**Background**
A supplier of laboratory automation sells dispensing equipment to laboratories and builds it into work cells with plate stackers. It needs a benchtop microplate liquid dispenser with two peristaltic pumps, two syringes and a wash arm. Some customers will start without the second pump or the syringes and add them later.

**Goals**
- Fill ANSI/SLAS plates (127.76 x 85.48 mm) with up to 1536 wells, and labware up to 45 mm tall and 0.4 kg.
- Take plates from above, by hand or from a gripper that holds their long sides.
- Move a plate from loading to its farthest column in 1.5 s.
- Turn each pump at up to 800 rpm.
- Give every well of a 384-well plate 15 µL from one stroke of one syringe.
- Let the user change pump cassettes without tools.
- Catch and drain priming liquid.

**Constraints**
- 400 units a year.
- The whole system, with 2 L and 1 L bottles, within 600 mm width, 550 mm depth and 400 mm height, leads and drain hose aside; at most 15 kg dry.
- 24 V DC, 90 W from an outside adapter.
- Existing cassettes: eight tubes, tips at 9 mm pitch, a tip block for a 13 x 67 mm pocket, a middle holder for grooves 8 mm high and 80 mm over both, and an outer holder with 4.8 mm knobs.
- The dispensing head carries 0.15 kg of cassette parts, the wash arm a 0.2 kg manifold supplied separately.
- Opening a pump's guard must stop that pump. Spills must not reach the electronics.
- Control from its own touchscreen, a PC or a stacker with RS-232.

The maker has machining, sheet metal, finishing, electronics and assembly, and regular suppliers of plastics, castings, springs and catalogue parts.

**Design reasoning**

Positions are in mm: x from the left side, y from the deck's front edge, z from the bench.

## What the plates and liquids ask
A 1536-well plate has 2.25 mm pitch. Tips at 9 mm must therefore reach 3.4 mm to each side in y, and columns 52.9 mm to each side of the plate's centre in x. One syringe stroke must hold 384 x 15 µL = 5.8 mL. The carrier must average 230 / 1.5 = 153 mm/s.

## Getting a plate under five rows of outlets
1. **The plate travels and the heads only lift.** A travelling head would drag sixteen cassette tubes and two hoses across the plate. Moving 0.4 kg of labware is simpler.

2. **The plate parks at the right, in front of the console.** Its centre is at x = 355.5. The cassette rows are at x = 178 and 199, the syringe rows at 222.5 and 231.5, and the wash arm at 262. The farthest column needs 355.5 - 178 + 52.9 = 230.4 mm, so travel is 235 mm.

3. **The options stack up and back.** The second pump stands on the shoulder, held by four screws from above. The syringes stand behind. Beside the 435 mm body the same way round, the 227 mm syringe unit would make 662 mm, over the 600 mm limit; turned sideways on the right, it would crowd the sockets there.

4. **X runs on a 12 mm profile rail behind the front wall.** A bracket on its carriage reaches out through a slit, above a lip that stands 11 mm over the deck mat. A rail under the plate would lie in the spills. The price is an overhang of up to 121 mm from rail to plate centre.
   - A 20-tooth pulley moves the belt 40 mm a turn, so 250 mm/s takes 375 rpm. A 2 mm lead screw would need 4,600 rpm even for 153 mm/s.
   - The motor gives 0.26 N m / 6.37 mm = 41 N. At most 1.6 kg moves, so the rated 24 N accelerates it at 15 m/s² or more.

5. **Y slides on two 6 mm rods with 10 mm of travel.** The left rod guides. The right one has 0.2 mm of play to each side, so a small error in rod spacing can't jam the carrier. A 2 mm lead screw gives up to 60 N at low speed, against a few newtons of friction.

6. **The seat has 0.6 mm of play**, because the standard allows plates 0.5 mm over size. A sprung finger presses each plate against the right and front walls with about 1 N each way. Recesses front and rear admit a gripper.

## Lifting tips, squeezing tubes, pushing pistons
7. **Each arm has a 9 mm rail and a Tr8 x 8 screw, with 55 mm of travel.** The motor's 0.14 N m gives 2π x 0.14 / 0.008 = 110 N before losses, about 66 N after them. An arm weighs under 10 N. A 2 mm lead would hold itself without current, but needs 1,350 rpm for 45 mm/s instead of 338.
   - With their weight added, the arms at full current could press steel tubes on a hand with 66 + 12 = 78 N. The controller therefore lowers them with a sixth of it. That leaves 0.14 / 6 = 0.023 N m, while 12 N asks at most 0.015 N m, and the tubes press with up to 11 + 12 = 23 N.
   - A latching stop button on the console's right wall, 155 mm behind the deck's front edge, cuts the 24 V to all drives and the screen. On the front wall it would hang over the plate, in the gripper's way. When it is released, nothing moves until the user starts it.

8. **Each pump motor drives its rotor directly.** A 56 mm stepper reaches 930 rpm, so gearing would only add parts.
   - Four 3 mm rollers run on a 26 mm circle. At stall they pull the tubes with 1.2 N m / 14.5 mm = 83 N.
   - The 10 mm shaft has a bearing at each end. Over their 139 mm span, 83 N at mid-span bends it by 0.05 mm; the tubes' own tension, still to be measured, adds to that.
   - The cassette's outer holder hangs on a tensioner that swings up 75 degrees and snaps shut under a latch. The middle holder slides into two grooves. Nothing is threaded or unscrewed.
   - The guard is held by a magnet. Sliding it off switches off that pump's driver through a Hall switch.

9. **The syringes have a 14 mm bore and 45 mm stroke**: 154 mm² x 45 = 6.9 mL. A 20 mm bore would shorten the stroke to 22 mm, but double the dose error for each step. The inlet valve opens backward at 1.5 bar, so a blocked hose loads the piston with 0.15 x 154 = 23 N; the drive is rated for 120 N. At 20 mm/s, sixteen 0.5 mm tubes throw jets of 1 m/s.

## Keeping it light, stiff and dry
10. **The chassis is 5 mm aluminium plate.** Its 455 cm³ weighs 1.2 kg. Steel of that thickness would add 2.3 kg and take the system from 13.2 to 15.5 kg, over the limit. The bulkhead that carries the lifts and the primary pump is 6 mm plate.

11. **The deck and three housings are moulded in PC-ABS**, 3 mm thick with 1 degree of draft. The deck's and cover's inside bosses rule out thermoforming.

12. **A polypropylene trough catches the priming liquid.** Five loose channels hang in it. A slot in each one's floor, 88 mm long and 12 or 6 mm wide, lets the liquid through; closed channels would hold it until they overflowed. The price is that they can't be filled to soak tips. The trough's floor falls towards the drain.

13. **One board with eight stepper drivers sits on the rear hatch.** Its lower edge is about 34 mm above the deck.

## Making 400 a year
- Moulded: shells, trough and channels. Screw holes in the housing walls, and the stop button's hole, are drilled in a jig, which keeps the moulds simpler.
- Laser cut: chassis, bulkhead, gussets and latches. Bent as well: rear and side panels, the brackets of the X and arm motors, and display straps.
- Milled from 6061-T6: carrier, saddle, arms, tip brackets and pump bodies. Castings would still need their seats and bores milled.
- Turned from stainless steel: pistons, and shafts, rollers and rods with ground running surfaces.
- Sintered in PA12: guard and plate finger.

**Bought in:** motors, screws and nuts, rails, belt, bearings, valves, switches, stop button, panel computer, sockets and bottles.

**Wires and hoses:** the Y drive is fed by a flat cable that rolls in a duct. Leads from the body to the board have loops of slack, so the hatch can lie behind the instrument while they are plugged in. Delivery hoses arch over the shoulder to follow the arm down. The two option plugs differ in size and can't be swapped.

## Building it and opening it again
1. Press the pins into the chassis; fit feet, deck, trough and drain.
2. Fit the X rail, bracket, carrier, motor, idler and belt.
3. Build both lifts on the bulkhead and stand it on its dowel.
4. Fit the rear and side panels, then the cover with its display and stop button.
5. Add the tip brackets, manifolds and primary pump.
6. Plug in the board and close the hatch.
7. Add the upper pump and the syringe unit; connect the hoses.

For service, the hatch opens the way to the carrier's and arms' drives. The trough lifts out once its drain barb is unscrewed from below.

## Against the brief
- **1536 wells:** reach met, 4.5 mm each way in y and 235 mm in x; the aim into such small wells is to be tested.
- **Labware 45 mm tall:** met if the cassettes' tips are short enough. At the parked y position, labware over 24 mm tall can touch the cover's bulge, so the controller moves the carrier forward to the tip row before such labware travels. Its top then passes 11 mm under the pump guard. The raised tip brackets leave 27 mm for cassette tips; the buyer must still give their length.
- **0.4 kg labware:** drive force met; sag of the overhung carrier to be tested.
- **Loading:** a gripper has 9 mm in front of the plate and 8.5 mm behind it; how thick its fingers are is to be asked. An empty 55 g plate needs a push over the last two millimetres, so a gripper must press it down on its seat before it opens. 1 N may not slide a 0.4 kg plate against its walls: friction over 1 / 3.9 = 0.26 stops it, and then the finger must be stiffer; to be tested.
- **1.5 s move:** met, about 0.95 s, or 1.1 s if tall labware must first move 4.5 mm forward.
- **800 rpm:** not shown under load. At 930 rpm about 0.45 N m should remain; if tests with cassettes ask more, the motor must be stronger.
- **15 µL a well:** met, 18 µL.
- **Cassette change without tools:** nothing needs a tool; the tubes' way round the rotor is to be tested with real cassettes. The 13 x 67 mm pocket, the grooves (8 and 80 mm) and the 5 mm forks match the brief.
- **Priming liquid caught and drained:** catching met, as the cassette and syringe rows all lie over the channels. Whether the drain keeps up with both pumps and syringes has to be worked out. The liquid falls through the channels' slots to the trough's floor and runs to the drain; only drops stay in the channels.
- **Space:** met, 514 x 481 x about 350 mm of 600 x 550 x 400, with the stop button's head.
- **Mass:** met, 13.2 kg estimated of 15 kg.
- **24 V, 90 W:** to be tested. Both pumps at full speed could take 2 x 0.45 x 98 = 88 W at their shafts alone, so the controller runs only one at a time at that speed. Its 44 W, the screen's 6 W and the losses of all motors must still be summed.
- **Head loads of 0.15 and 0.2 kg:** met, under 12 N with the arm's own weight, against 33 N rated.
- **Guard stops its pump:** drawn, but a failed Hall switch could leave it running; that fault and the rotor's run-down need working out before release. Finger access where the tubes leave is to be tested.
- **Spills:** to be tested at the slit. The Y home switch sits in front of the lip and needs a splash cover, still to be drawn.
- **Screen, PC and RS-232:** screen and sockets are there; the controller's software, with the limits named here, isn't part of the model.
- **Adding options later:** met, without opening the main body. Until the second pump is fitted, four rubber plugs, not yet in the model, must keep spills out of its screw holes in the shoulder.
- **400 a year:** not shown; mould costs and working hours are to be calculated.

Still open: the steppers have no encoders, so a check for lost steps at the home switches must be devised. At the bottom of their travel the tip brackets come level with the plate frame, and the syringe tubes 6 mm lower, so the controller must stop them higher over a plate. Not accepted, and missed: 23 N can still hurt a finger under a few 0.9 mm tubes, and an arm may sink without current, also when the stop button has been pressed. Before release a hand must stop a falling arm unhurt, and a dead arm must neither sink on to the hand nor resist being lifted off it. That asks for a spring that carries each arm's weight. Its force, with and without the cassette parts or the manifold, the friction of screw and motor, and its place beside the rail have to be worked out; then the current for lowering can be cut further. The model doesn't have this spring.

design.py (build123d, millimetres) builds the pieces and their assembly, and ends with product, the parts list, where each made piece names the folder of its shop programs. Its other words: bodies: what moves as one, the first standing still; joins: how the copies of a body hold; joints: a tree, each at 0 in the pose drawn; stops: copies that meet at the end of a range; couples: gears, screws, belts and cables; followers: pushed along until they touch; springs: their two ends; cables: drawn only; order: each copy with the way it comes from, and how far; show: about six seconds of the product at work; beside: lies by the product; yearly: how many are made in a year; spec: the ratings, loads, sizes and flows of such a product; drives: what moves each axis; tools: tool points with their payload. Part 1 of 4:

FILE: design.py
"""Benchtop microplate dispenser with two peristaltic pumps, two syringes and a wash arm."""
import functools
import math

from build123d import *


# ---------------------------------------------------------------- body
WIDTH, DEPTH, HEIGHT = 435, 296, 203
WALL, DRAFT = 3, 1  # all three white shells and the deck
LEAN = math.tan(math.radians(DRAFT))
SKIRT_Z, DECK_Z, MAT_T = 3, 27.5, 0.5
CORNER_R, EDGE_R = 7, 4
FRONT_Y = 118  # foot of the cover's front wall
SEAM_Y = FRONT_Y + CORNER_R  # the deck ends and the cover's side walls begin
LIP_Y, LIP_Z = (136, 139), 39  # spill lip behind the carrier track
SHOULDER_X, SHOULDER_Z = 278, 179
ROOF_Z = SHOULDER_Z - WALL
BULGE_X, BULGE_Y, BULGE_Z, BAND_Z = (116, 216), 101, 72, 84
LEDGE_X, LEDGE_Y = 223, 235
SLOPE, SLOPE_FOOT = 26, (120.4, 140.7)  # the console's face and its corner with the front wall
SLIT_X, SLIT_Z, CONSOLE_SLIT_Z = (12, 285), 65, 51
ARM_OPENING = [(194, 60), (271, 60), (271, 163, 3), (234, 163, 3), (234, 153, 4), (194, 153, 3)]  # 2 mm clear of both arms
SIDE_WINDOW_Y, SIDE_WINDOW_Z = (255, 284), (31, 142)
HATCH_X, HATCH_Z, HATCH_LAP = (96, 401), (50, 169), (12, 9, 4)  # service hatch at the rear; its lap at the sides, below and above
SCREEN, SCREEN_X, SCREEN_UP = (117, 88), 356.5, 70  # opening, its middle, and how far up the slope
BEZEL, BEZEL_DEPTH = (137, 108), 2.5
DISPLAY, DISPLAY_T, GASKET_T = (134, 102), 12, 2
STRAP_T, STRAP_W, STRAP_PITCH = 1.5, 14, 100
USB_X, USB_Z, USB_PITCH = 260, 188.5, 30
STOP_AT, STOP_M, STOP_RING = (155, 100), 22, (40, 1)  # the stop button on the console's right wall: its y and z, its thread, and the yellow ring under it
BAY = [(162, -5), (259, -5), (259, 112), (147, 112), (147, 96), (162, 72)]
HOSE_NOTCH_X, HOSE_NOTCH_Z = (33, 76), 19.5
TROUGH_Y, TROUGH_Z, TROUGH_WALL, LEDGE_Z = 8, 30.5, 2, 8
DRAIN_Y, DRAIN_Z, DRAIN_M, DRAIN_BORE, DRAIN_BOSS, DRAIN_TAP = 103, 13.7, 10, 7.5, 6, 8  # the bore's bottom is level with the trough's floor
WIDE_CHANNELS, NARROW_CHANNELS = (178.5, 199), (218.5, 233.5, 248.5)
WIDE_W, NARROW_W, CHANNEL_T, CHANNEL_DEPTH = 19, 13, 1.2, 13

# ---------------------------------------------------------------- frame
CHASSIS_Z = (6, 11)
FLOOR = CHASSIS_Z[1]
PLATE_T = 6  # bulkhead, gussets, pump stand and syringe panel
BULKHEAD_Y = 140
GUSSET_X = (15, 271)
PANEL_T, PANEL_X = 2, (24, 421)
SIDE_PANEL_X, PORT_Y = 423, 269
BOARD, BOARD_AT, BOARD_T, BOARD_R, BOARD_LIFT = (230, 100), (270, 112), 1.6, 2, 10
BOARD_HOLES = [(x, y) for x in (-110, 0, 110) for y in (-45, 45)]
DRIVER_PITCH = 26
DRIVER_U = {name: DRIVER_PITCH * (k - 3.5) for k, name in enumerate(("secondary pump", "rear syringe", "front syringe", "primary pump", "dispense arm", "wash arm", "carrier Y", "carrier X"))}
PLUG_V, SUPPLY_AT, DISPLAY_AT = 41, (106, 14), (106, -6)  # the board's sockets
MODULE_SOCKETS = [(126, 108), (126, 75)]
LINKS, LINK_M = ("Pump", "Syringe") * 2, {"Pump": 16, "Syringe": 20}  # the two modules' plugs differ in size and pins, so they can't be swapped

# ---------------------------------------------------------------- carrier
X_TRAVEL, Y_RANGE = 235, (-9, 1)
PARK_X = 275  # the X carriage and the Y screw
X_RAIL_Y, X_RAIL_X, X_RAIL_L = 171, 157.5, 290
FOOT_Z = (FLOOR + 13, FLOOR + 19)
BELT_Y, BELT_W, PULLEY_TEETH, BELT_PITCH = 198, 6, 20, 2
PITCH_R = PULLEY_TEETH * BELT_PITCH / (2 * math.pi)
BELT_BACK, BELT_LAND, BELT_TEETH = 0.4, 0.25, 1.0  # GT2, from the pitch line
BELT_Z = FOOT_Z[1] + BELT_BACK + PITCH_R
IDLER_X, X_MOTOR_X, X_MOTOR_Y, IDLER_Y = 15, 331, 214, 209.5
BRACKET_T = 2.5
VANE_L, VANE_T, VANE_H = 10, 2, 8  # the X home flag keeps its beam dark right up to the end stop
Y_SCREW_Z, Y_MOTOR_Y, Y_LEAD = 53, 156, 2
SADDLE_Z, NECK_Z = (33, 44), 49.5  # 2.5 mm over the trough and its channels
LANE_Y, CLIP_EAR, POST_L, DUCT, DUCT_X = 215, 9.5, 20, (12, 7), (146, 281)  # the way of the rolling flat cable
ROD_X, ROD_Z, ROD_D = (291, 415), 38.5, 6
SADDLE_Y = (45, 90)
BUSHES = {"Rod bush": (ROD_D, 8, 10), "Floating bush": (6.35, 7.94, 6.35)}  # bore, outside and length; the left rod guides, the right one only rests in its wider bushes
TRAY_X, TRAY_Y, TRAY_Z, SEAT_Z = (285, 427), (6, 110), (44.5, 53), 48
LABWARE, LABWARE_H, LABWARE_AT = (127.76, 85.48), 14.35, (355.5, 58.75)  # ANSI/SLAS 1 and 2
WELL_PITCH = 4.5  # ANSI/SLAS 4, 384 wells
SEAT_PLAY, SEAT_R, SEAT_BEVEL = 0.6, 1.6, 0.8  # ANSI/SLAS 1 allows sides of +0.5 and corners down to R1.6
FRAME_PLAY, FRAME_R, FRAME_BEVEL = 0.3, 2.1, 1.5
FRAME_X, FRAME_Y, FRAME_Z = (279, 431), (-5, 113), (62, 65)
FINGER_AT, FINGER_PIN, FINGER_T, FINGER_BEND = (278, 79), (282.5, 98), 3, 0.65  # drawn unbent, so far into the plate
FINGER_BASE, FINGER_ARM, FINGER_R, NOSE_R = 7, 1.6, 16, 2.4  # widths of its base and arms, radii of the arms and noses
NOSE_AT, NOSE_ROOM = (299, 96), ((287, 303), (95, 107.2))  # x of the rear nose and y of the left one; the rear arm's recess under the frame

# ---------------------------------------------------------------- screw lifts of the arms and syringes
# Lift coordinates: the middle of an arm's rail at x = 0, its seat at y = 0, the motor's face at z = 0.
LIFT_PITCH = 47
GUIDES = {"Arm": (9, 110, 0, 22), "Syringe": (12, 100, 1, 34.5)}  # each kind's rail: width, length, and x and z of its middle
LIFT_SCREW = (-17, 30.5)
LIFT_TOP, ARM_TRAVEL, SYRINGE_STROKE = 57, 55, 45
LIFT_OVERRUN, FLAG_SLOT = 1.5, 4.4  # so far over its top a slide's tongue stops under the shoulders of the flag's slot
ARM_LEAD, SYRINGE_LEAD = 8, 2
SLIDE_Y, SLIDE_H, LUG_Z, MOUNT_X = (-14.5, -10), 14, (6, 14), 15  # 1.7 mm behind the cover's wall
SLIDE_GRIP = {"Arm": 3.5, "Syringe": 3}  # under the heads of the carriage's screws, whose tips stay off the threads' floor
SYRINGE_SLIDE_Y, WEB_Z, SHELF_T, SHELF_TAB, SHELF_TABS = (-19, -13), -2, 6, 6.5, (-43, 56)
ARM_RAIL_X, ARM_MOTOR_Z = 199, 90
LIFT_HEIGHTS = (47, 56, 30, 30)  # the carriages as drawn: dispense arm, wash arm, two syringes
ARM_X, ARM_Y, ARM_Z = (210, 218), 9, (112, 134)
ARM_ROOT_Y = BULKHEAD_Y + SLIDE_Y[0]
WASH_X, WASH_Z = (257, 267), (135, 146)
TIP_X = (199, 178)  # the two cassettes' rows of eight tips at 9 mm pitch
TIP_Y = LABWARE_AT[1] - WELL_PITCH  # the middle of every row of tips; the carrier reaches 4.5 mm to each side, and 1536 wells need 3.4
TIP_SEAT, TIP_SEAT_Z, TIP_CATCH_Z = (13, 67), 116, 120.7  # the pocket of a cassette's tip block
MANIFOLD, MANIFOLD_Z, GALLERY_D, GALLERY_Z, INLET_Y = (9, 96, 26), 112, 5, 6.5, 36.5
PLUG_M, PLUG_LENGTH = 6, 9
MANIFOLD_PINS, PIN_Z, MAGNET_Y = (28, 72), 128, 50
NEEDLE_D, NEEDLE_BORE, NEEDLE_HOLE, NEEDLE_OUT = 0.9, 0.5, 1, 8  # at 20 mm/s of the piston the jets leave at 1 m/s, Weber number 6.7

# ---------------------------------------------------------------- peristaltic pumps
# Pump coordinates: the rotor turns about y, the flange's front face lies at y = 0.
PUMP_AT = [(61, 118, 132), (131.5, 147, 211)]
FLANGE_X, FLANGE_Z, FLANGE_T, STANDOFF_L = (-47, 52), (-29, 39), 10, 12
FLANGE_HOLES = [(-40, 33), (46, 33), (-40, -6), (46, -24)]
HUB_D, HUB_Y, PILOT_D, MOTOR_Y = 22, (-20, 12), 38.1, 48
DISC_D, DISC_T, DISC_Y = 35, 6, (-28, -71, -114)
SHAFT_SHOULDER = HUB_Y[1] - 5.5  # it stays clear of the rear bearing, so the two bearings are never braced against each other
SHAFT_D, SHAFT_FLAT, ROLLER_R, ROLLER_D, ROLLER_L = 10, 4.5, 13, 3, 89.4
ROLLER_BEARING_D = 7  # F683ZZ, one in each disc
REAR_ARM_Y, FRONT_ARM_Y, BLOCK_Y = (-19.8, -0.2), (-121.5, -117.5), (-132, -122)
BAR_X, BAR_Z, BLOCK_H, PIVOT_D = (24, 59), (-3, 4), 18, 15
TENSIONER_SWING, SHIELD_T, SHIELD_LIP_Y = 75, 1, -28
DETENT_R, DETENT_ANGLE = 21.5, 100  # the plunger that holds the tensioner open
# A cassette's eight tubes run from its outer holder, on the shield, over the rotor and back under it, through its middle holder, under the bracket, and out to the right.
HOOK_X, HOOK_Z = (54, 61), (9, 14)  # the two forks for the outer holder's 4.8 mm knobs
POCKET_X, POCKET_L, POCKET_Z, BRACKET_X, BRACKET_Z = 27, 80, (-18, -10), (22, 52), -20  # the middle holder's seat, open to the right
TUBE_WAY_L = 72  # open to the underside, so that nothing is threaded between rotor and bracket
GUARD_X, GUARD_Y, GUARD_H, GUARD_R, WINDOW_R = (-6.5, 0), (-138.5, -20.3), 27.5, 26.5, 24.5
GUARD_ROD, GUARD_ROD_D, HALL_AT, KEEPER_AT = (-3.25, -23.5), 4, (-23.7, -5), (-16.3, -16.3)
LATCH_AT, LATCH_Y, LATCH_SWING, LATCH_HOOK, LATCH_STOP = (58, -8), (-24.8, -19.8), 12, 1.5, (62.25, -17.2)
SPRING_X, SPRING_Z, SPRING_D, SPRING_WIRE, SPRING_COILS, SPRING_FREE = (40, 54.3), -16.3, 4.8, 0.7, 10, 18.5  # 13 N, 105 N mm on the latch
UPPER_X, UPPER_Y, UPPER_Z, UPPER_FRONT_Z = (1, 222), (149, 293), (181, 260), 255.5
UPPER_FLOOR_T = 3

# ---------------------------------------------------------------- syringe module and bottles
MODULE_X, MODULE_Y, MODULE_Z = (263, 433), (310, 456), 195
MODULE_FLOOR, MODULE_FLOOR_X = (6, 8), 236  # the floor reaches out under the syringes
SYRINGE_LIFT_Y, SYRINGE_MOTOR_Z, PISTON_AT = 378, 46, (1, -25)  # each piston stands right in front of its rail
BORE_D, BARREL_D, BARREL_M, HEAD_D, PISTON_L = 14, 18.5, 20, 24, 76  # 6.9 mL a stroke
STEM_D, PISTON_D, BAND_GROOVE, BORE_TOP, BARREL_THREAD = 13.2, 13.6, (64.5, 68.5), 196, (179, 188)
BARREL_Z, HOLDER_Z, HOLDER_X, PORT_Z = (132, 212), (186, 192), 223, 201
SYRINGE_TURN = (-135, 180)  # where each head's side port points
BOTTLES = [(13, 385), (140, 410)]
BOTTLE_SIZES = {"Large": (136, 257), "Small": (101, 225)}  # 2 L and 1 L

# ---------------------------------------------------------------- threads and bought sizes
PITCH = {2: 0.4, 2.5: 0.45, 3: 0.5, 4: 0.7, 5: 0.8, 6: 1, 10: 1, 20: 1}  # M10 and M20 are fine threads
CLEAR = {2: 2.4, 2.5: 2.9, 3: 3.4, 4: 4.5, 5: 5.5}
CAP_HEAD = {2: (3.8, 1.5), 2.5: (4.5, 2), 3: (5.5, 2.5), 4: (7, 3), 5: (8.5, 4)}  # head and key
NEMA = {11: (28, 23, 22, 2.5), 17: (42.3, 31, 22, 3), 23: (56.4, 47.14, PILOT_D, 5.1)}  # side, bolt square, pilot, hole
RAILS = {9: (6.5, 20, 3.5, 10, 20, 28.9, (10, 15)), 12: (8, 25, 4.5, 13, 27, 45.4, (20, 20))}  # height, pitch, sink; carriage top, width, length, holes
CARRIAGE_TAP = {9: 3, 12: 3.5}  # depth of a carriage's threads
FIT = 0.02  # a reamed hole is so much under a pressed pin or ring, or over a locating one
SEAT_FIT = 0.01  # a ball bearing's N7 seat
PIN_D, CLINCH_HOLE, SENSOR_PITCH, LEAD_IN = 2.5, 4.2, 19, 0.5
SHOULDER_L, PLUNGER_L, PLUNGER_BALL, PLUNGER_STROKE = 6, 9, 2.5, 0.8

CUT = Mode.SUBTRACT
WAYS = {"+X": (1, 0, 0), "-X": (-1, 0, 0), "+Y": (0, 1, 0), "-Y": (0, -1, 0), "+Z": (0, 0, 1), "-Z": (0, 0, -1)}
ON_BASE = (Align.CENTER, Align.CENTER, Align.MIN)
HOME, FLIP = Location(), Rot(180, 0, 0)


# ================================================================ features
def seats(way, *points):
    """Places whose z points the given way: out of the work, for a screw."""
    return [Plane(p, x_dir=(0, 1, 0) if way[1] == "X" else (1, 0, 0), z_dir=WAYS[way]).location for p in points]


def within(frames, places):
    return [frame * place for frame in frames for place in places]


def under(places, depth):
    """The far side of each seat."""
    return [p * Pos(0, 0, -depth) * FLIP for p in places]


def raised(places, height):
    return [p * Pos(0, 0, height) for p in places]


def square(pitch, across=None):
    return [(a * pitch / 2, b * (across or pitch) / 2) for a in (-1, 1) for b in (-1, 1)]


def rect(u, v, r=0):
    return [(u[0], v[0], r), (u[1], v[0], r), (u[1], v[1], r), (u[0], v[1], r)]


def about(middle, size):
    return middle - size / 2, middle + size / 2


def outline(corners, plane=Plane.XY):
    """A polygon; a third number rounds its corner."""
    area = sum(a[0] * b[1] - b[0] * a[1] for a, b in zip(corners, corners[1:] + corners[:1]))
    corners = corners if area > 0 else corners[::-1]
    with BuildSketch(plane) as sketch:
        Polygon(*[c[:2] for c in corners], align=None)
        for c in corners:
            if c[2:] and c[2]:
                fillet(sketch.vertices().sort_by_distance((c[0], c[1], 0))[0], c[2])
    return sketch.sketch


def prism(axis, corners, span, mode=Mode.ADD, taper=0):
    """An outline drawn square to the axis, as (y, z), (x, z) or (x, y), and extruded from span[0] to span[1]."""
    plane = {"X": Plane.YZ.offset(span[0]), "Y": Plane.XZ.offset(-span[0]), "Z": Plane.XY.offset(span[0])}[axis]
    way = ("+" if span[1] > span[0] else "-") + axis
    if taper:
        face = outline(corners, plane).face()
        face = face if face.normal_at().dot(Vector(WAYS[way])) > 0 else -face
        return extrude(face, abs(span[1] - span[0]), taper=taper, mode=mode)
    return extrude(outline(corners, plane), abs(span[1] - span[0]), dir=WAYS[way], mode=mode)


def block(x, y, z, mode=Mode.ADD):
    with Locations((sum(x) / 2, sum(y) / 2, sum(z) / 2)):
        Box(x[1] - x[0], y[1] - y[0], z[1] - z[0], mode=mode)


def turned(profile, places=(HOME,), mode=Mode.ADD):
    """A profile of (radius, z) revolved about each place's z."""
    with BuildPart() as shape:
        revolve(outline(profile, Plane.XZ), Axis.Z)
    add([shape.part.solid().moved(p) for p in places], mode=mode)


def boss(places, d, start, end):
    """A cylinder between two depths under each place."""
    turned(rect((0, d / 2), (-end, -start)), places)


def bore(places, d, start, end):
    turned(rect((0, d / 2), (-end, -start)), places, CUT)


def drilled(places, d, start, end):
    """A blind hole that ends in the drill's point."""
    turned([(0, -start), (d / 2, -start), (d / 2, -end), (0, -end - 0.3 * d)], places, CUT)


def tapped(places, m, start, end):
    """A blind thread, its tap drill two pitches deeper."""
    core, floor = m - PITCH[m], end + 2 * PITCH[m]
    turned([(0, -start), (m / 2, -start), (m / 2, -end), (core / 2, -end), (core / 2, -floor), (0, -floor - 0.3 * core)], places, CUT)


def countersunk(places, m, end):
    top = 1.12 * m + 0.05
    turned([(0, 0.3), (top + 0.3, 0.3), (CLEAR[m] / 2, CLEAR[m] / 2 - top), (CLEAR[m] / 2, -end), (0, -end)], places, CUT)


def counterbored(places, m, depth, end):
    """The place is the floor of the counterbore."""
    bore(places, CAP_HEAD[m][0] + 0.5 + (m > 3) * 0.5, -depth, 0)
    bore(places, CLEAR[m], 0, end)


def lead_in(places, d, size=LEAD_IN):
    """A chamfer at the mouth of a bore."""
    turned([(0, 0.2), (d / 2 + size + 0.2, 0.2), (d / 2 - 0.2, -size - 0.2), (0, -size - 0.2)], places, CUT)


def bevelled_rim(x, y, r, z, size):
    """A chamfer round a pocket whose rim lies at z."""
    sections = [outline(rect((x[0] - g, x[1] + g), (y[0] - g, y[1] + g), r + g), Plane.XY.offset(z - size + g)) for g in (-0.5, size + 0.5)]
    loft(sections, ruled=True, mode=CUT)


def polar(radius, angle):
    return radius * math.cos(math.radians(angle)), radius * math.sin(math.radians(angle))


def folded(axis, path, t, span):
    """A strip of thickness t bent at the corners of its middle line, with an inside radius of t."""
    points = [Vector(*p) for p in path]
    ways = [(b - a).normalized() for a, b in zip(points, points[1:])]
    sides = ([], [])
    for k, p in enumerate(points):
        before, after = ways[max(k - 1, 0)], ways[min(k, len(ways) - 1)]
        left = Vector(-before.Y - after.Y, before.X + after.X) / (1 + before.dot(after)) * t / 2
        turn = before.cross(after).Z
        for side, sign in zip(sides, (1, -1)):
            q = p + left * sign
            side.append((q.X, q.Y, 0 if abs(turn) < 1e-9 else t if turn * sign > 0 else 2 * t))
    prism(axis, sides[0] + sides[1][::-1], span)


def leaning_wall(y, z0, facing):
    """The outer face of a drafted front (-1) or rear (1) wall whose foot is at y, z0; local y runs up it."""
    return Plane((0, y, z0), x_dir=(-facing, 0, 0), z_dir=(0, facing, LEAN))


def on_wall(wall, points, depth=0):
    """Seats at (x, height) on a leaning wall, so deep under its outer face."""
    return [wall.location * Pos(x * wall.x_dir.X, z - wall.origin.Z, -depth) for x, z in points]


def wall_point(wall, z, depth):
    p = wall.origin - wall.z_dir * depth
    return p.Y - (z - p.Z) * LEAN * math.copysign(1, wall.z_dir.Y), z


# ================================================================ places
REAR_WALL = leaning_wall(DEPTH, SKIRT_Z, 1)
USB_WALL = leaning_wall(LEDGE_Y, SKIRT_Z, -1)
UPPER_WALL = leaning_wall(UPPER_Y[1], UPPER_Z[0], 1)
MODULE_WALLS = leaning_wall(MODULE_Y[0], SKIRT_Z, -1), leaning_wall(MODULE_Y[1], SKIRT_Z, 1)
UP_SLOPE = Vector(0, math.cos(math.radians(SLOPE)), math.sin(math.radians(SLOPE)))
CONSOLE = Plane(Vector(SCREEN_X, *SLOPE_FOOT) + UP_SLOPE * SCREEN_UP, x_dir=(1, 0, 0), z_dir=(0, -UP_SLOPE.Z, UP_SLOPE.Y))
DISPLAY_FACE = BEZEL_DEPTH + WALL + GASKET_T
PUMPS = [Pos(*p) for p in PUMP_AT]
LIFTS = [Pos(ARM_RAIL_X + k * LIFT_PITCH, BULKHEAD_Y, ARM_MOTOR_Z) for k in (0, 1)]
LIFTS += [Pos(MODULE_X[0], SYRINGE_LIFT_Y - k * LIFT_PITCH, SYRINGE_MOTOR_Z) * Rot(0, 0, -90) for k in (0, 1)]
SLIDES = [lift * Pos(0, 0, h) for lift, h in zip(LIFTS, LIFT_HEIGHTS)]
SYRINGES = [Pos(p.position.X, p.position.Y, 0) * Rot(0, 0, turn) for p, turn in zip(within(LIFTS[2:], [Pos(*PISTON_AT, 0)]), SYRINGE_TURN)]
MANIFOLDS = [Pos(ARM_X[1] + (k + 0.5) * MANIFOLD[0], LABWARE_AT[1], MANIFOLD_Z) for k in (0, 1)]
BOARD_PLACE = on_wall(REAR_WALL, [BOARD_AT], WALL + BOARD_LIFT)[0] * Rot(0, 180, 0)
HATCH_PLACE = BOARD_PLACE * Pos(0, 0, -BOARD_LIFT - PANEL_T)
STOP_BUTTON = Plane((WIDTH - (STOP_AT[1] - SKIRT_Z) * LEAN, *STOP_AT), x_dir=(0, 1, 0), z_dir=(1, 0, LEAN)).location


def strap_point(up):
    """(y, z) of the display strap's middle line."""
    p = CONSOLE.from_local_coords((0, up, -DISPLAY_FACE - DISPLAY_T - STRAP_T / 2))
    return p.Y, p.Z


def rail_holes(width, length):
    height, pitch, sink = RAILS[width][:3]
    count = (length - 10) // pitch + 1
    return [Pos((k - (count - 1) / 2) * pitch, 0, height - sink) for k in range(count)]


STRAP_LOW, STRAP_HIGH = strap_point(-55), strap_point(77)
STRAP_PATH = [(STRAP_LOW[0] - 17, STRAP_LOW[1]), STRAP_LOW, STRAP_HIGH, (STRAP_HIGH[0] + 17, STRAP_HIGH[1])]
STRAP_ENDS = seats("-Z", (0, STRAP_LOW[0] - 12, STRAP_LOW[1] - STRAP_T / 2), (0, STRAP_HIGH[0] + 12, STRAP_HIGH[1] - STRAP_T / 2))
STRAP_HOLES = [Pos(-SCREEN_X, 0, 0) * CONSOLE.location * s for s in seats("-Z", *[(0, up, -DISPLAY_FACE - DISPLAY_T - STRAP_T) for up in (-40, 40)])]
STRAPS = [Pos(x, 0, 0) for x in about(SCREEN_X, STRAP_PITCH)]

FEET = seats("+Z", *[(x, y, CHASSIS_Z[0]) for x, y in ((18, 36), (415, 36), (40, 262), (385, 255))])
MODULE_FEET = seats("+Z", *[(x, y, MODULE_FLOOR[0]) for x in (MODULE_FLOOR_X + 8, 412) for y in (330, 436)])
DECK_SCREWS = seats("-Z", *[(x, y, CHASSIS_Z[0]) for x, y in ((18, 18), (18, 128), (140, 128), (278, 128), (415, 128), (415, 18), (278, 18))])
LEG_SCREWS = seats("-Z", *[(x, BULKHEAD_Y + PLATE_T / 2, CHASSIS_Z[0]) for x in (10.5, 306, 322)], *[(x, y, CHASSIS_Z[0]) for x in GUSSET_X for y in (228, 238)])
LEG_DOWEL = seats("+Z", (314, BULKHEAD_Y + PLATE_T / 2, CHASSIS_Z[0]))  # the bulkhead's right leg stands on it
LEG_PIN = seats("+Z", (17.5, BULKHEAD_Y + PLATE_T + 3 / 2, CHASSIS_Z[0]))  # the left leg is pushed back against it
GUSSET_SCREWS = seats("-Y", *[(x, BULKHEAD_Y, z) for x in GUSSET_X for z in (78, 108)])
PANEL_SCREWS = seats("-Z", *[(x, 279, CHASSIS_Z[0]) for x in (40, 145, 375)])
SIDE_PANEL_SCREWS = seats("-Z", *[(408, y, CHASSIS_Z[0]) for y in about(PORT_Y, 20)])
ROOF_SCREWS = seats("+Z", *[(x, y, SHOULDER_Z + UPPER_FLOOR_T) for x, y in ((GUSSET_X[0], 180), (GUSSET_X[0], 222), (90, 277), (205, 277))])
COVER_SCREWS = on_wall(REAR_WALL, [(x, z) for x in (50, 414) for z in (30, 155)])
HATCH_SCREWS = on_wall(REAR_WALL, [(x, z) for x in (HATCH_X[0] + 6, HATCH_X[1] - 6) for z in (66, 156)], WALL - PANEL_T)
BOARD_POSTS = [BOARD_PLACE * Pos(x, y, 0) for x, y in BOARD_HOLES]
USB_SCREWS = on_wall(USB_WALL, [(x, USB_Z) for x in about(USB_X, USB_PITCH)])
PORTS = {name: seats("+X", (SIDE_PANEL_X, PORT_Y + dy, z))[0] for name, dy, z in (("switch", 0, 130), ("stick", -7, 101), ("computer", 6.5, 101), ("serial", 0, 66), ("jack", 0, 41))}
SIDE_USB, SIDE_USB_B, SIDE_SERIAL = [PORTS[name] * Rot(0, 0, 90) for name in ("stick", "computer", "serial")]
SIDE_USB_SCREWS = [port * Pos(x, 0, 0) for port in (SIDE_USB, SIDE_USB_B) for x in about(0, USB_PITCH)]
SERIAL_EARS = [Pos(x, 0, 0) for x in about(0, 25)]  # D-sub, shell size E
SOCKETS = on_wall(REAR_WALL, MODULE_SOCKETS, WALL - PANEL_T) + on_wall(UPPER_WALL, [(55, 212)], WALL) + seats("-X", (MODULE_X[0], 432, 150))

X_RAIL_SCREWS = seats("+Z", *[(X_RAIL_X + (k - 5.5) * RAILS[12][1], X_RAIL_Y, FLOOR + RAILS[12][0] - RAILS[12][2]) for k in range(12)])
X_CARRIAGE_SCREWS = seats("+Z", *[(PARK_X + a, X_RAIL_Y + b, FOOT_Z[0] + 3) for a, b in square(*RAILS[12][6])])
X_RAIL_PINS = seats("+Z", *[(x, X_RAIL_Y + 6 + PIN_D / 2, FLOOR - 4) for x in about(X_RAIL_X, 250)])  # the rail is pushed against them
X_CARRIAGE_PINS = seats("+Z", *[(x, X_RAIL_Y + (RAILS[12][4] + PIN_D) / 2, FOOT_Z[1] - 10) for x in about(PARK_X, 26)])  # they bear on the carriage's ground side
CABLE_POST, CABLE_ANCHOR = seats("+Z", (PARK_X - 12.7, LANE_Y - CLIP_EAR, FOOT_Z[1]), (DUCT_X[0] - 6, LANE_Y - CLIP_EAR, FLOOR))
X_MOTOR = seats("-Y", (X_MOTOR_X, X_MOTOR_Y, BELT_Z))[0]
X_MOTOR_SCREWS = [X_MOTOR * Pos(a, b, BRACKET_T) for a, b in square(NEMA[17][1])]
X_MOUNT_SCREWS = seats("+Z", *[(x, 196, FLOOR + BRACKET_T) for x in about(X_MOTOR_X, 32)])
IDLER = seats("-Y", (IDLER_X, IDLER_Y, BELT_Z))[0]
IDLER_MOUNT_SCREWS = seats("+Z", *[(x, 221.5, FLOOR + BRACKET_T) for x in (26, 40)])
CLAMP_Z = FOOT_Z[1] + BELT_BACK + BELT_TEETH
CLAMP_SCREWS = seats("+Z", *[(PARK_X, y, CLAMP_Z + 3) for y in about(BELT_Y, 12)])
END_STOPS = seats("+Z", *[(x, 160.5, FLOOR) for x in about(PARK_X - X_TRAVEL / 2, X_TRAVEL + RAILS[12][5] + 11)])
X_FLAG = (PARK_X + 11, 198.5)
Y_MOTOR = seats("-Y", (PARK_X, Y_MOTOR_Y, Y_SCREW_Z))[0]
Y_MOTOR_CASE = Y_MOTOR * Rot(0, 0, 90)  # its leads leave to the left
Y_MOTOR_SCREWS = [Y_MOTOR * Pos(a, b, 6) for a, b in square(NEMA[11][1])]
NECK_SCREWS = seats("+Z", *[(x, 125, NECK_Z) for x in about(PARK_X, 20)])
NECK_DOWEL = seats("+Z", (PARK_X - 5.5, 130.5, SADDLE_Z[1]))
Y_NUT_SCREWS = seats("-Y", *[(x, TRAY_Y[1] - 6, Y_SCREW_Z) for x in about(PARK_X, 11)])
RODS = seats("-Y", *[(x, TRAY_Y[0], ROD_Z) for x in ROD_X])
BUSH_AT = {name: (x, ROD_Z + (d - ROD_D) / 2) for x, (name, (d, _, _)) in zip(ROD_X, BUSHES.items())}  # all their bores are level at the bottom
ROD_CLAMPS = seats("-X", (ROD_X[0] - ROD_D / 2, 35, ROD_Z)) + seats("+X", (ROD_X[1] + ROD_D / 2, 35, ROD_Z))
FRAME_SCREWS = seats("-Z", (308, 11, TRAY_Z[0] + 3), (402, 105.7, TRAY_Z[0] + 3))
BEAM_H, Y_BEAM_Z = 7, 49  # a home switch's beam over its base
Y_FLAG = seats("+Y", (314, TRAY_Y[1], Y_BEAM_Z))
X_SENSOR = Pos(*X_FLAG, FLOOR) * Rot(0, 0, 90)
Y_SENSOR = Pos(Y_FLAG[0].position.X, 128, Y_BEAM_Z - BEAM_H)
SENSOR_EARS = seats("+Z", *[(x, 0, 3) for x in about(0, SENSOR_PITCH)])

LIFT_RAILS = {kind: Plane((x, 0, z), x_dir=(0, 0, 1), z_dir=(0, -1, 0)).location for kind, (_, _, x, z) in GUIDES.items()}
LIFT_RAIL_SCREWS = {kind: within([LIFT_RAILS[kind]], rail_holes(width, length)) for kind, (width, length, _, _) in GUIDES.items()}
LIFT_SENSOR = seats("+Y", (LIFT_SCREW[0], PLATE_T, 78))[0]
SHELF_SCREWS = {"Arm": seats("+Y", *[(x, PLATE_T + BRACKET_T, -12) for x in (-49, 62)]), "Syringe": seats("+Y", *[(x, PLATE_T + SHELF_TAB, z) for x in SHELF_TABS for z in (-4.5, -17)])}
LIFT_MOTOR_SCREWS = {kind: seats("+Z", *[(LIFT_SCREW[0] + a, LIFT_SCREW[1] + b, z) for a, b in square(NEMA[17][1])]) for kind, z in (("Arm", BRACKET_T), ("Syringe", SHELF_T / 2))}
SLIDE_SCREWS = {kind: seats("-Y", *[(x + b, -RAILS[width][3] - SLIDE_GRIP[kind], a) for a, b in square(*RAILS[width][6])]) for kind, (width, _, x, _) in GUIDES.items()}
MOUNT_SCREWS = seats("+Y", *[(MOUNT_X, SLIDE_Y[1], z) for z in (-10, 0)])
MOUNT_DOWEL = seats("+Y", (MOUNT_X, SLIDE_Y[0], -5))
NUT_SCREWS = seats("+Z", *[(x, LIFT_SCREW[1], LUG_Z[1]) for x in about(LIFT_SCREW[0], 16)])
LIFT_FLAG = seats("+Z", (LIFT_SCREW[0], PLATE_T + BEAM_H, LUG_Z[1]))
TIP_SCREWS = seats("+X", *[(ARM_X[1], y, 118) for y in (26, 92)])
WRAP_SCREWS = seats("-Y", *[(sum(ARM_X) / 2, 5.5, z) for z in (117, 129)])
SIDE_SCREWS = seats("-X", *[(TIP_X[1] - 9, y, 116) for y in (17, 96)])
ARM_PINS = seats("+X", *[(ARM_X[1], y, PIN_Z) for y in MANIFOLD_PINS])
TIP_CATCHES = [seats("+Y", (x, TIP_Y - TIP_SEAT[1] / 2, TIP_CATCH_Z)) + seats("-Y", (x, TIP_Y + TIP_SEAT[1] / 2, TIP_CATCH_Z)) for x in TIP_X]
WASH_PINS = seats("+Z", *[(sum(WASH_X) / 2, y, WASH_Z[1]) for y in (36, 68)])
TAB_SCREW = seats("-Z", (sum(WASH_X) / 2, 24, 123))
NEEDLES = seats("-Z", *[(0, TIP_Y - LABWARE_AT[1] + (k - 7.5) * WELL_PITCH, 0) for k in range(16)])
GALLERY_ENDS = seats("-Y", (0, -MANIFOLD[1] / 2, GALLERY_Z)) + seats("+Y", (0, MANIFOLD[1] / 2, GALLERY_Z))

AXIS = seats("+Y", (0, 0, 0))[0]  # turned pump pieces lie along their own z
FLANGE_SCREWS = seats("-Y", *[(x, 4.2, z) for x, z in FLANGE_HOLES])
PUMP_MOTOR = seats("-Y", (0, MOTOR_Y, 0))[0] * Rot(0, 0, -90)
PUMP_MOTOR_SCREWS = seats("+Y", *[(a, MOTOR_Y + 5, b) for a, b in square(NEMA[23][1])])
BRACKET_SCREWS = seats("+Y", *[(x, FLANGE_T, -10.5) for x in (34, 47)])
BRACKET_DOWEL = seats("+Y", (26.5, 0, -10.5))
LUG_SCREWS = seats("-X", *[(10, sum(BLOCK_Y) / 2, z) for z in (-14, 14)])
LUG_DOWELS = seats("-X", *[(18, sum(BLOCK_Y) / 2, z) for z in (-6, 6)])
KEEPER = seats("-Y", (KEEPER_AT[0], 0, KEEPER_AT[1]))
DETENT, DIMPLE = [seats(way, (x, y, z)) for way, y, (x, z) in (("-Y", 0, polar(DETENT_R, DETENT_ANGLE)), ("+Y", REAR_ARM_Y[1], polar(DETENT_R, DETENT_ANGLE - TENSIONER_SWING)))]
REAR_BAR_SCREWS = seats("+Y", *[(x, REAR_ARM_Y[0] + 6, sum(BAR_Z) / 2) for x in (29, 43)])
FRONT_BAR_SCREWS = seats("-Y", *[(x, FRONT_ARM_Y[0], 0.8) for x in (29, 43)])
TAIL_SCREW = seats("-X", (-34, -14, 24))
SHIELD_STUDS = seats("+Z", *[(37, y, BAR_Z[1] + SHIELD_T) for y in (-45, -98)])
SHIELD_NUTS = seats("-Z", *[(s.position.X, s.position.Y, sum(BAR_Z) / 2) for s in SHIELD_STUDS])
EAR_Y = (LATCH_Y[0] - 5.2, LATCH_Y[0] - 0.2)
LATCH_PIVOT = seats("+Y", (LATCH_AT[0], EAR_Y[1] + SHOULDER_L, LATCH_AT[1]))
LATCH_PIN = seats("+Y", (LATCH_STOP[0], EAR_Y[0], LATCH_STOP[1]))
DISCS = [Pos(0, DISC_Y[0] - DISC_T / 2, 0) * seats("-Y", (0, 0, 0))[0], Pos(0, DISC_Y[1] - DISC_T / 2, 0) * seats("-Y", (0, 0, 0))[0], Pos(0, DISC_Y[2] + DISC_T / 2, 0) * AXIS]
ROLLER_SEATS = [Rot(0, 0, 45 + 90 * k) * Pos(ROLLER_R, 0, 0) for k in range(4)]
DISC_SCREW = seats("-X", (-SHAFT_FLAT, 0, -DISC_T / 2))
STAND_Y = PUMP_AT[1][1] + FLANGE_T + STANDOFF_L
STAND_SCREWS = seats("-Z", *[(PUMP_AT[1][0] + x, STAND_Y + PLATE_T / 2, SHOULDER_Z) for x in (-47, -35, 36, 56)])
UPPER_SCREWS = on_wall(UPPER_WALL, [(x, 205) for x in (22, 200)])

MODULE_PANEL_SCREWS = seats("-Z", *[(MODULE_X[0] + PLATE_T / 2, y, MODULE_FLOOR[0]) for y in (328, 369, 438)])
MODULE_SCREWS = [s for wall in MODULE_WALLS for s in on_wall(wall, [(x, 20) for x in (335, 405)])]
HOLDER_SCREWS = seats("+X", *[(MODULE_X[0] + PLATE_T, y, sum(HOLDER_Z) / 2) for y in (321, 353, 399)])
TUBE_BRACKET_Y, TUBE_BRACKET_T = 406, 1.5
TUBE_BRACKET_SCREWS = seats("+Z", *[(x, 396, HOLDER_Z[1] + TUBE_BRACKET_T) for x in (235, 248)])
CLIP_AT = (258, TUBE_BRACKET_Y, 238)
CLIP_SCREWS = seats("+Y", *[(x, TUBE_BRACKET_Y + TUBE_BRACKET_T, CLIP_AT[2]) for x in about(CLIP_AT[0], 14)])
DIP_TUBE = Pos(-7, -10.5, 0)
TOP_PORT, SIDE_PORT = seats("+Z", (0, 0, BARREL_Z[1]))[0], seats("+X", (HEAD_D / 2 - 1, 0, PORT_Z))[0]


# ================================================================ body
def bay(grow, front=None):
    """The trough bay's outline, moved out by grow."""
    shifts = [(-1, 0), (1, 0), (1, 1), (-1, 1), (-1, -0.3), (-1, -0.3)]
    corners = [(x + a * grow, y + b * grow) for (x, y), (a, b) in zip(BAY, shifts)]
    return [(x, front if front is not None and k < 2 else y) for k, (x, y) in enumerate(corners)]


@functools.cache
def deck_body(inset=0):
    b = bay(inset, inset)
    r = CORNER_R - inset
    with BuildPart() as body:
        prism("Z", [(inset, inset, r), (*b[0], r - 1), (*b[5], 4 + inset), (*b[4], 3 + inset), (*b[3], 2 + inset), (*b[2], 2 + inset), (*b[1], r - 1), (WIDTH - inset, inset, r), (WIDTH - inset, 150), (inset, 150)],
              (SKIRT_Z, DECK_Z - inset), taper=DRAFT)
        fillet(body.edges().group_by(Axis.Z)[-1].filter_by(lambda e: e.center().Y < 149), 1 if inset else 2)
        if not inset:
            block((-1, WIDTH + 1), (LIP_Y[1], 160), (0, 50), CUT)
            for x in ((-1, 5), (WIDTH - 5, WIDTH + 1)):
                block(x, (SEAM_Y - 0.3, 160), (0, 50), CUT)
            prism("Z", rect((6, WIDTH - 6), (LIP_Y[0], LIP_Y[1] - 0.2)), (DECK_Z, LIP_Z), taper=DRAFT)
            for x in ((BAY[0][0] - 1, BAY[0][0] + 4), (BAY[1][0] - 4, BAY[1][0] + 1)):  # ledges that carry the trough
                prism("Z", rect(x, (14, 70)), (SKIRT_Z, LEDGE_Z), taper=DRAFT)
    return body.part


def hollow_boss(places, start, end, d=6.4, pilot=2.3):
    """A moulded screw boss, cored from its open end at start."""
    widen = (end - start) * LEAN
    turned([(pilot / 2, -start), (d / 2, -start), (d / 2 + widen, -end - 0.5), (0, -end - 0.5), (0, -end), (pilot / 2 - widen / 2, -end)], places)


def make_deck():
    with BuildPart() as deck:
        add(deck_body())
        add(deck_body(WALL), mode=CUT)
        x0, x1 = HOSE_NOTCH_X
        prism("Y", [(x0, 0), (x1, 0), (x1 - 1.5, HOSE_NOTCH_Z, 12), (x0 + 13, HOSE_NOTCH_Z, 22)], (-1, 5), CUT)
        prism("X", [(DRAIN_Y - 10, 0), (DRAIN_Y + 9, 0), (DRAIN_Y + 8, 22.5, 5), (DRAIN_Y - 9, 22.5, 5)], (140, 151), CUT)  # way for the drain
        hollow_boss(DECK_SCREWS, FLOOR - CHASSIS_Z[0], DECK_Z - WALL - CHASSIS_Z[0])
    return deck.part


def make_deck_mat():
    b = bay(2.6, 4)
    with BuildPart() as mat:
        prism("Z", [(8, 4, 1), (*b[0], 1), b[5], b[4], (*b[3], 2), (*b[2], 2), (*b[1], 1), (WIDTH - 8, 4, 1), (WIDTH - 8, LIP_Y[0] - 0.5, 1), (8, LIP_Y[0] - 0.5, 1)], (DECK_Z, DECK_Z + MAT_T))
    return mat.part


def drafted(u, inset, z1):
    """A wall-to-wall section from the skirt up to z1, leaning in on both sides."""
    lean = (z1 - SKIRT_Z) * LEAN
    return [(u[0] + inset, SKIRT_Z), (u[1] - inset, SKIRT_Z), (u[1] - inset - lean, z1), (u[0] + inset + lean, z1)]


@functools.cache
def shoulder_body(inset):
    r = CORNER_R + 1 - inset
    left, right = BULGE_X[0] + inset - 1, BULGE_X[1] - inset + 1
    front, bulge = FRONT_Y + inset, BULGE_Y + inset - 1
    end = SHOULDER_X + 3 - inset
    with BuildPart() as body:
        prism("Z", [(inset, front, r), (left, front, 1 + inset), (left, bulge, r), (right, bulge, r), (right, front, 1 + inset), (end, front, r), (end, DEPTH - inset), (inset, DEPTH - inset, r)],
              (SKIRT_Z, SHOULDER_Z - inset), taper=DRAFT)
        top = body.edges().group_by(Axis.Z)[-1]
        fillet(top.filter_by(lambda e: e.length > 0.01), EDGE_R - inset)
    return body.part


@functools.cache
def console_body(inset):
    foot = Vector(*SLOPE_FOOT) + Vector(1, -math.tan(math.radians(45 - SLOPE / 2))) * inset
    top = HEIGHT - inset
    crest = foot.X + (top - foot.Y) * UP_SLOPE.Y / UP_SLOPE.Z
    rear = drafted((FRONT_Y, DEPTH), inset, top)
    with BuildPart() as body:
        prism("X", [rear[0], rear[1], (*rear[2], CORNER_R + 1 - inset), (crest, top, 70 - inset), (FRONT_Y + inset + (foot.Y - SKIRT_Z) * LEAN, foot.Y, 28 - inset)], (0, WIDTH))
        prism("Y", drafted((LEDGE_X, WIDTH), inset, HEIGHT + 1), (0, DEPTH), Mode.INTERSECT)
        for side, r in ((-1, CORNER_R), (0, EDGE_R)):
            face = body.faces().sort_by(Axis.X)[side]
            fillet(face.edges().filter_by(lambda e: e.center().Z > SKIRT_Z + 1), r - inset)
        foot_x, ledge = SHOULDER_X + inset, LEDGE_Y + inset
        prism("Z", [(200, 100), (foot_x + 3.5, 100), (foot_x + 3.5, ledge + 3.6, 2 + inset), (200, ledge + 3.6)], (HEIGHT + 6, SHOULDER_Z - inset), CUT, taper=DRAFT)
        block((200, SHOULDER_X - 8), (100, LEDGE_Y + 20), (0, SHOULDER_Z - 5), CUT)
        block((200, SHOULDER_X - 8), (100, DEPTH + 1), (0, SHOULDER_Z - 12), CUT)
    return body.part


def bezel(grow, depth):
    """The bevelled recess round the screen."""
    with BuildPart() as recess:
        sizes = [(BEZEL[0] + 2 * grow + 4, BEZEL[1] + 2 * grow + 4, 11, 0.55 - depth), (SCREEN[0] + 2 * grow + 2, SCREEN[1] + 2 * grow + 2, 2, -BEZEL_DEPTH - depth)]
        loft([outline(rect(about(0, w), about(0, h), r), CONSOLE.offset(z)) for w, h, r, z in sizes], ruled=True)
        if depth:
            extrude(outline(rect(about(0, sizes[0][0]), about(0, sizes[0][1]), 11), CONSOLE.offset(sizes[0][3])), 4)
    return recess.part


@functools.cache
def cover_body(inset=0):
    with BuildPart() as body:
        add(shoulder_body(inset))
        add(console_body(inset))
        add(bezel(0, inset), mode=CUT)
        if not inset:  # the band along the foot of the bulge
            prism("Z", rect((BULGE_X[0] + 7, BULGE_X[1] - 7), (BULGE_Y - 1.6, BULGE_Y + 3)), (SKIRT_Z, BAND_Z), taper=DRAFT)
    return body.part


@functools.cache
def cover_windows():
    """The pump, USB, connector and hatch windows, each running out to the side that it faces."""
    x, _, z = PUMP_AT[0]
    with BuildPart() as pump:
        prism("Y", rect((x + FLANGE_X[0] - 0.6, x + FLANGE_X[1] + 0.6), (z + FLANGE_Z[0] - 0.6, z + FLANGE_Z[1] + 0.6), 3.6), (40, FRONT_Y + 8))
    with BuildPart() as usb:
        prism("Y", rect(about(USB_X, 21), about(USB_Z, 9), 2), (40, LEDGE_Y + 8))
    with BuildPart() as side:
        prism("X", rect(SIDE_WINDOW_Y, SIDE_WINDOW_Z, 2), (WIDTH - 8, WIDTH + 60))
    with BuildPart() as rear:
        prism("Y", rect((HATCH_X[0] - 1.5, HATCH_X[1] + 1.5), (HATCH_Z[0] - 1.5, HATCH_Z[1] + 1.5), 3), (DEPTH - 8, DEPTH + 60))
    return pump.part, usb.part, side.part, rear.part


def make_cover(holes=True):
    with BuildPart() as cover:
        add(cover_body())
        add(cover_body(WALL), mode=CUT)
        slit = [(SLIT_X[0], 0), (WIDTH - 8, 0), (WIDTH - 9, CONSOLE_SLIT_Z, 3), (SLIT_X[1] + 1, CONSOLE_SLIT_Z, 2), (SLIT_X[1], SLIT_Z, 7), (SLIT_X[0] + 1, SLIT_Z, 3)]
        prism("Y", slit, (90, SEAM_Y + 2), CUT)
        prism("X", [(90, 0), (SEAM_Y + 0.5, 0), (SEAM_Y, DECK_Z + MAT_T + 0.2), (90, DECK_Z + MAT_T + 0.2)], (-1, WIDTH + 1), CUT)
        block((100, 230), (90, FRONT_Y - 0.5), (0, BULGE_Z), CUT)
        prism("Y", [(x + (z - 60) * LEAN * (1 if x < 250 else -1), z, *r) for x, z, *r in ARM_OPENING], (90, SEAM_Y + 2), CUT)
        screen = CONSOLE.from_local_coords((0, 0, -BEZEL_DEPTH))
        prism("Z", rect(about(screen.X, SCREEN[0] + 1), about(screen.Y, SCREEN[1] * UP_SLOPE.Y + 1), 2), (140, 200), CUT, taper=DRAFT)
        add(cover_windows(), mode=CUT)
        for end, length in zip(STRAP_ENDS, (12.4, 13.4)):  # bosses for the display straps
            hollow_boss(within(STRAPS, [end]), STRAP_T, length)
        bore(ROOF_SCREWS, CLEAR[3] + 0.4, 0, UPPER_FLOOR_T + WALL + 1)
        if holes:
            countersunk(COVER_SCREWS, 3, WALL + 1)
            bore(USB_SCREWS, CLEAR[3], -1, WALL + 0.5)
            bore([STOP_BUTTON], STOP_M + 0.4, -1, WALL + 1)
    return cover.part


def trough_plan(inset):
    return [(x, y, r) for (x, y), r in zip(bay(-0.4 - inset, TROUGH_Y + inset), (3.5 - inset,) * 4 + (4 - inset, 4 + inset))]


@functools.cache
def trough_body(inset=0):
    with BuildPart() as body:
        prism("Z", trough_plan(inset), (TROUGH_Z, LEDGE_Z + inset if inset else LEDGE_Z - 1.2), taper=DRAFT)
        if inset:  # the floor falls to the drain, whose boss fills the rear left corner
            prism("X", [(0, 0), (120, 0), (120, LEDGE_Z + inset - 0.1), (0, LEDGE_Z + inset + 0.9)], (140, 270), CUT)
            fillet(body.faces().sort_by(Axis.Z)[0].edges(), 0.8)
            prism("Z", rect((140, DRAIN[0].position.X + DRAIN_BOSS), (85, 120)), (LEDGE_Z, DRAIN_Z + 7), CUT, taper=DRAFT)
        else:  # a pad under the drain's thread, and an apron under the front wall
            prism("Z", [(140, 0), (270, 0), (270, 120), (161, 120), (161, 90), (140, 90)], (0, LEDGE_Z), CUT)
            prism("Z", rect((BAY[0][0] + 4.5, BAY[1][0] - 4.5), (TROUGH_Y + 0.5, TROUGH_Y + 1.7)), (LEDGE_Z, SKIRT_Z), taper=DRAFT)
    return body.part


CHANNELS = [(x, WIDE_W) for x in WIDE_CHANNELS] + [(x, NARROW_W) for x in NARROW_CHANNELS]
DRAIN = [Plane((BAY[3][0] + 0.4 + (TROUGH_Z - DRAIN_Z) * LEAN, DRAIN_Y, DRAIN_Z), x_dir=(0, 1, 0), z_dir=(-1, 0, -LEAN)).location]


def make_trough(holes=True):
    with BuildPart() as trough:
        add(trough_body())
        add(trough_body(TROUGH_WALL), mode=CUT)
        for x, w in CHANNELS:
            block(about(x, w + 0.4), (0, 120), (TROUGH_Z - CHANNEL_T, TROUGH_Z + 1), CUT)
        if holes:
            tapped(DRAIN, DRAIN_M, -1, DRAIN_TAP)
    return trough.part


def channel_body(w, inset=0):
    """A priming channel with a lip at each end; its rim lies at z = 0."""
    ends = TROUGH_Y + TROUGH_WALL + 1, BAY[2][1] - TROUGH_WALL - 1.4
    with BuildPart() as body:
        prism("Z", rect(about(0, w - 2 * inset), (ends[0] + inset, ends[1] - inset), 2.2 - inset), (0, inset - CHANNEL_DEPTH), taper=3)
        fillet(body.edges().group_by(Axis.Z)[0], 1.4 if not inset else 0.3)
        if not inset:
            prism("Z", rect(about(0, w), (TROUGH_Y - 5, BAY[2][1] - 0.6), 2), (0, -CHANNEL_T))
    return body.part


def make_channel(w):
    with BuildPart() as channel:
        add(channel_body(w))
        add(channel_body(w, CHANNEL_T), mode=CUT)
        prism("Z", rect(about(0, w - 3), (TROUGH_Y - 3.5, TROUGH_Y + 2), 1), (0, -0.3), CUT)  # finger dish
        prism("Z", rect(about(0, w - 7), (16, 104), 2.9), (-CHANNEL_DEPTH - 1, -CHANNEL_DEPTH / 2), CUT)  # the liquid falls through to the trough
    return channel.part


@functools.cache
def make_wide_channel():
    return make_channel(WIDE_W)


@functools.cache
def make_narrow_channel():
    return make_channel(NARROW_W)


@functools.cache
def upper_body(inset=0):
    z0, z1 = UPPER_Z[0], UPPER_Z[1] - inset
    x, y = (UPPER_X[0] + inset, UPPER_X[1] - inset), (UPPER_Y[0] + inset, UPPER_Y[1] - inset)
    with BuildPart() as body:
        prism("Z", rect(x, y, CORNER_R - inset), (z0, z1 + 1), taper=DRAFT)
        prism("X", [(140, z0), (300, z0), (300, z1), (205, z1, 300 - inset), (140, UPPER_FRONT_Z - 0.7 - inset)], (-5, 230), Mode.INTERSECT)
        fillet(body.edges().filter_by(lambda e: e.bounding_box().min.Z > z0 + 30 and not (e.length > 100 and 160 < e.center().Y < 280 and abs(e.tangent_at(0.5).X) > 0.9)), EDGE_R - inset)
    return body.part

def make_upper_housing(holes=True):
    x, _, z = PUMP_AT[1]
    left, right, top = x + FLANGE_X[0] - 0.6, x + FLANGE_X[1] + 0.6, z + FLANGE_Z[1] + 0.6
    socket = SOCKETS[2].position
    with BuildPart() as housing:
        add(upper_body())
        add(upper_body(WALL), mode=CUT)
        prism("Y", [(left - 1.2, 175), (right + 1.2, 175), (right, top, 3.6), (left, top, 3.6)], (140, UPPER_Y[0] + 8), CUT)
        prism("Y", [(socket.X - 14, 175), (socket.X + 14, 175), (socket.X + 13, socket.Z + 13, 8), (socket.X - 13, socket.Z + 13, 8)], (UPPER_Y[1] - 8, 300), CUT)
        if holes:
            countersunk(UPPER_SCREWS, 3, WALL + 1)
    return housing.part


@functools.cache
def module_body(inset=0):
    top, left = MODULE_Z - inset, MODULE_X[0] + PLATE_T + 0.2
    section = drafted((left - 20, MODULE_X[1]), inset, top)
    with BuildPart() as body:
        prism("Y", [section[0], section[1], (*section[2], 20 - inset), section[3]], (300, 470))
        prism("X", drafted(MODULE_Y, inset, top + 1), (200, 450), Mode.INTERSECT)
        for face in (0, -1):
            edges = body.faces().sort_by(Axis.Y)[face].edges()
            fillet(edges.filter_by(lambda e: e.center().Z > SKIRT_Z + 1 and e.center().X > left), CORNER_R - inset)
        if not inset:
            prism("Y", [(200, 0), (left, 0), (left, 220), (200, 220)], (300, 470), CUT)
    return body.part


def make_module_housing(holes=True):
    with BuildPart() as housing:
        add(module_body())
        add(module_body(WALL), mode=CUT)
        if holes:
            countersunk(MODULE_SCREWS, 3, WALL + 1)
    return housing.part


# ================================================================ frame and panels
def make_chassis():
    t = FLOOR - CHASSIS_Z[0]
    with BuildPart() as chassis:
        prism("Z", [(7, 10, 4), (29, 10, 4), (29, 119, 6), (268, 119, 6), (268, 10, 4), (428, 10, 4), (428, 288, 4), (7, 288, 4)], CHASSIS_Z)
        bore(DECK_SCREWS + LEG_SCREWS + PANEL_SCREWS + SIDE_PANEL_SCREWS, CLEAR[3], 0, t)
        bore(FEET + X_RAIL_SCREWS + END_STOPS + within([X_SENSOR], SENSOR_EARS) + [CABLE_ANCHOR], 3, -t, 2 * t)
        bore(X_RAIL_PINS, PIN_D - FIT, -t, t)
        bore(LEG_DOWEL + LEG_PIN, 3 - FIT, -t, 0)
        bore(X_MOUNT_SCREWS + IDLER_MOUNT_SCREWS, 4, 0, 2 * t)
    return chassis.part


def lift_openings(lifts, kind):
    """Rail threads, sensor threads and the keyhole slot of each lift, which passes the slide's lug and flag and is its end stop both ways."""
    x, top = LIFT_SCREW[0], LIFT_TOP + LUG_Z[1] + LIFT_OVERRUN
    left, right = about(x, FLAG_SLOT)
    slot = [(x - 4, 6, 3), (x + 4, 6, 3), (x + 4, 62), (x + 11.5, 62, 2), (x + 11.5, top, 2), (right, top), (right, 82, 1), (left, 82, 1), (left, top), (x - 12, top, 2), (x - 12, 62, 2), (x - 4, 62)]
    for lift in lifts:
        extrude(outline(slot, Plane(lift * Plane.XZ.location)), PLATE_T + 1, both=True, mode=CUT)
    bore(within(lifts, LIFT_RAIL_SCREWS[kind] + within([LIFT_SENSOR], SENSOR_EARS)), 3, 0, 10)
    bore(within(lifts[:1], SHELF_SCREWS[kind]), 4, 0, 14)


def lead_way(x, z, span):
    """A notch beside a pump's opening, for the motor's lead."""
    prism("Y", rect((x, x + 38), about(z, 14), 3), span, CUT)


def make_bulkhead():
    x, _, z = PUMP_AT[0]
    y = BULKHEAD_Y, BULKHEAD_Y + PLATE_T
    with BuildPart() as bulkhead:
        prism("Y", [(7, FLOOR), (21, FLOOR), (21, 57, 3), (300, 57, 3), (300, FLOOR), (328, FLOOR), (328, 70, 6), (284, 118, 6), (272, 118, 3), (272, ROOF_Z, 3), (9, ROOF_Z, 3), (7, 57)], y)
        prism("Y", rect(about(x, 60), about(z, 60), 3), y, CUT)
        lead_way(x, z, y)
        lift_openings(LIFTS[:2], "Arm")
        bore(within(PUMPS[:1], FLANGE_SCREWS), 4, 0, 30)
        bore(GUSSET_SCREWS, CLEAR[3], 0, PLATE_T)
        tapped(LEG_SCREWS[:3], 3, 5, 13.5)
        drilled(under(LEG_DOWEL, 0), 3 + FIT, 5, 13)
    return bulkhead.part


@functools.cache
def make_gusset():
    """It bridges the carrier's drive; its middle plane is x = 0."""
    front, back = BULKHEAD_Y + PLATE_T, Pos(-GUSSET_X[0], 0, 0)
    with BuildPart() as gusset:
        prism("X", [(front, 70), (223, 70, 8), (223, FLOOR), (243, FLOOR), (243, ROOF_Z, 6), (170, ROOF_Z, 3), (front, 118)], about(0, PLATE_T))
        prism("X", [(166, 84, 5), (229, 84, 5), (229, 158, 5), (181, 158, 5), (166, 120, 5)], about(0, PLATE_T), CUT)
        bore(seats("+X", *[(PLATE_T / 2, 236, z) for z in (45, 90, 130, 160)]), 6, 0, PLATE_T)  # for the ties of the harness
        tapped(within([back], LEG_SCREWS[3:5]), 3, 5, 13.5)
        tapped(within([back], GUSSET_SCREWS[:2]), 3, PLATE_T, 13.5)
        tapped(within([back], ROOF_SCREWS[:2]), 3, 6, 13.5)
    return gusset.part


REAR_PANEL_PATH = [(270, FLOOR + PANEL_T / 2), wall_point(REAR_WALL, FLOOR + PANEL_T / 2, WALL + PANEL_T / 2), wall_point(REAR_WALL, ROOF_Z - PANEL_T / 2, WALL + PANEL_T / 2), (268, ROOF_Z - PANEL_T / 2)]


def make_rear_panel():
    with BuildPart() as panel:
        folded("X", REAR_PANEL_PATH, PANEL_T, PANEL_X)
        block((397, 430), (260, DEPTH), (0, 19), CUT)  # room for the side panel's foot
        bore(PANEL_SCREWS + ROOF_SCREWS[2:] + COVER_SCREWS + HATCH_SCREWS, CLINCH_HOLE, 0, 12)
        extrude(outline(hatch_outline(*HATCH_LAP), Plane(HATCH_PLACE)), 2 * PANEL_T + 1, mode=CUT)
    return panel.part


def hatch_outline(side=0, below=0, above=0):
    return rect((HATCH_X[0] + side - BOARD_AT[0], HATCH_X[1] - side - BOARD_AT[0]), (HATCH_Z[0] + below - BOARD_AT[1], HATCH_Z[1] - above - BOARD_AT[1]), 2)
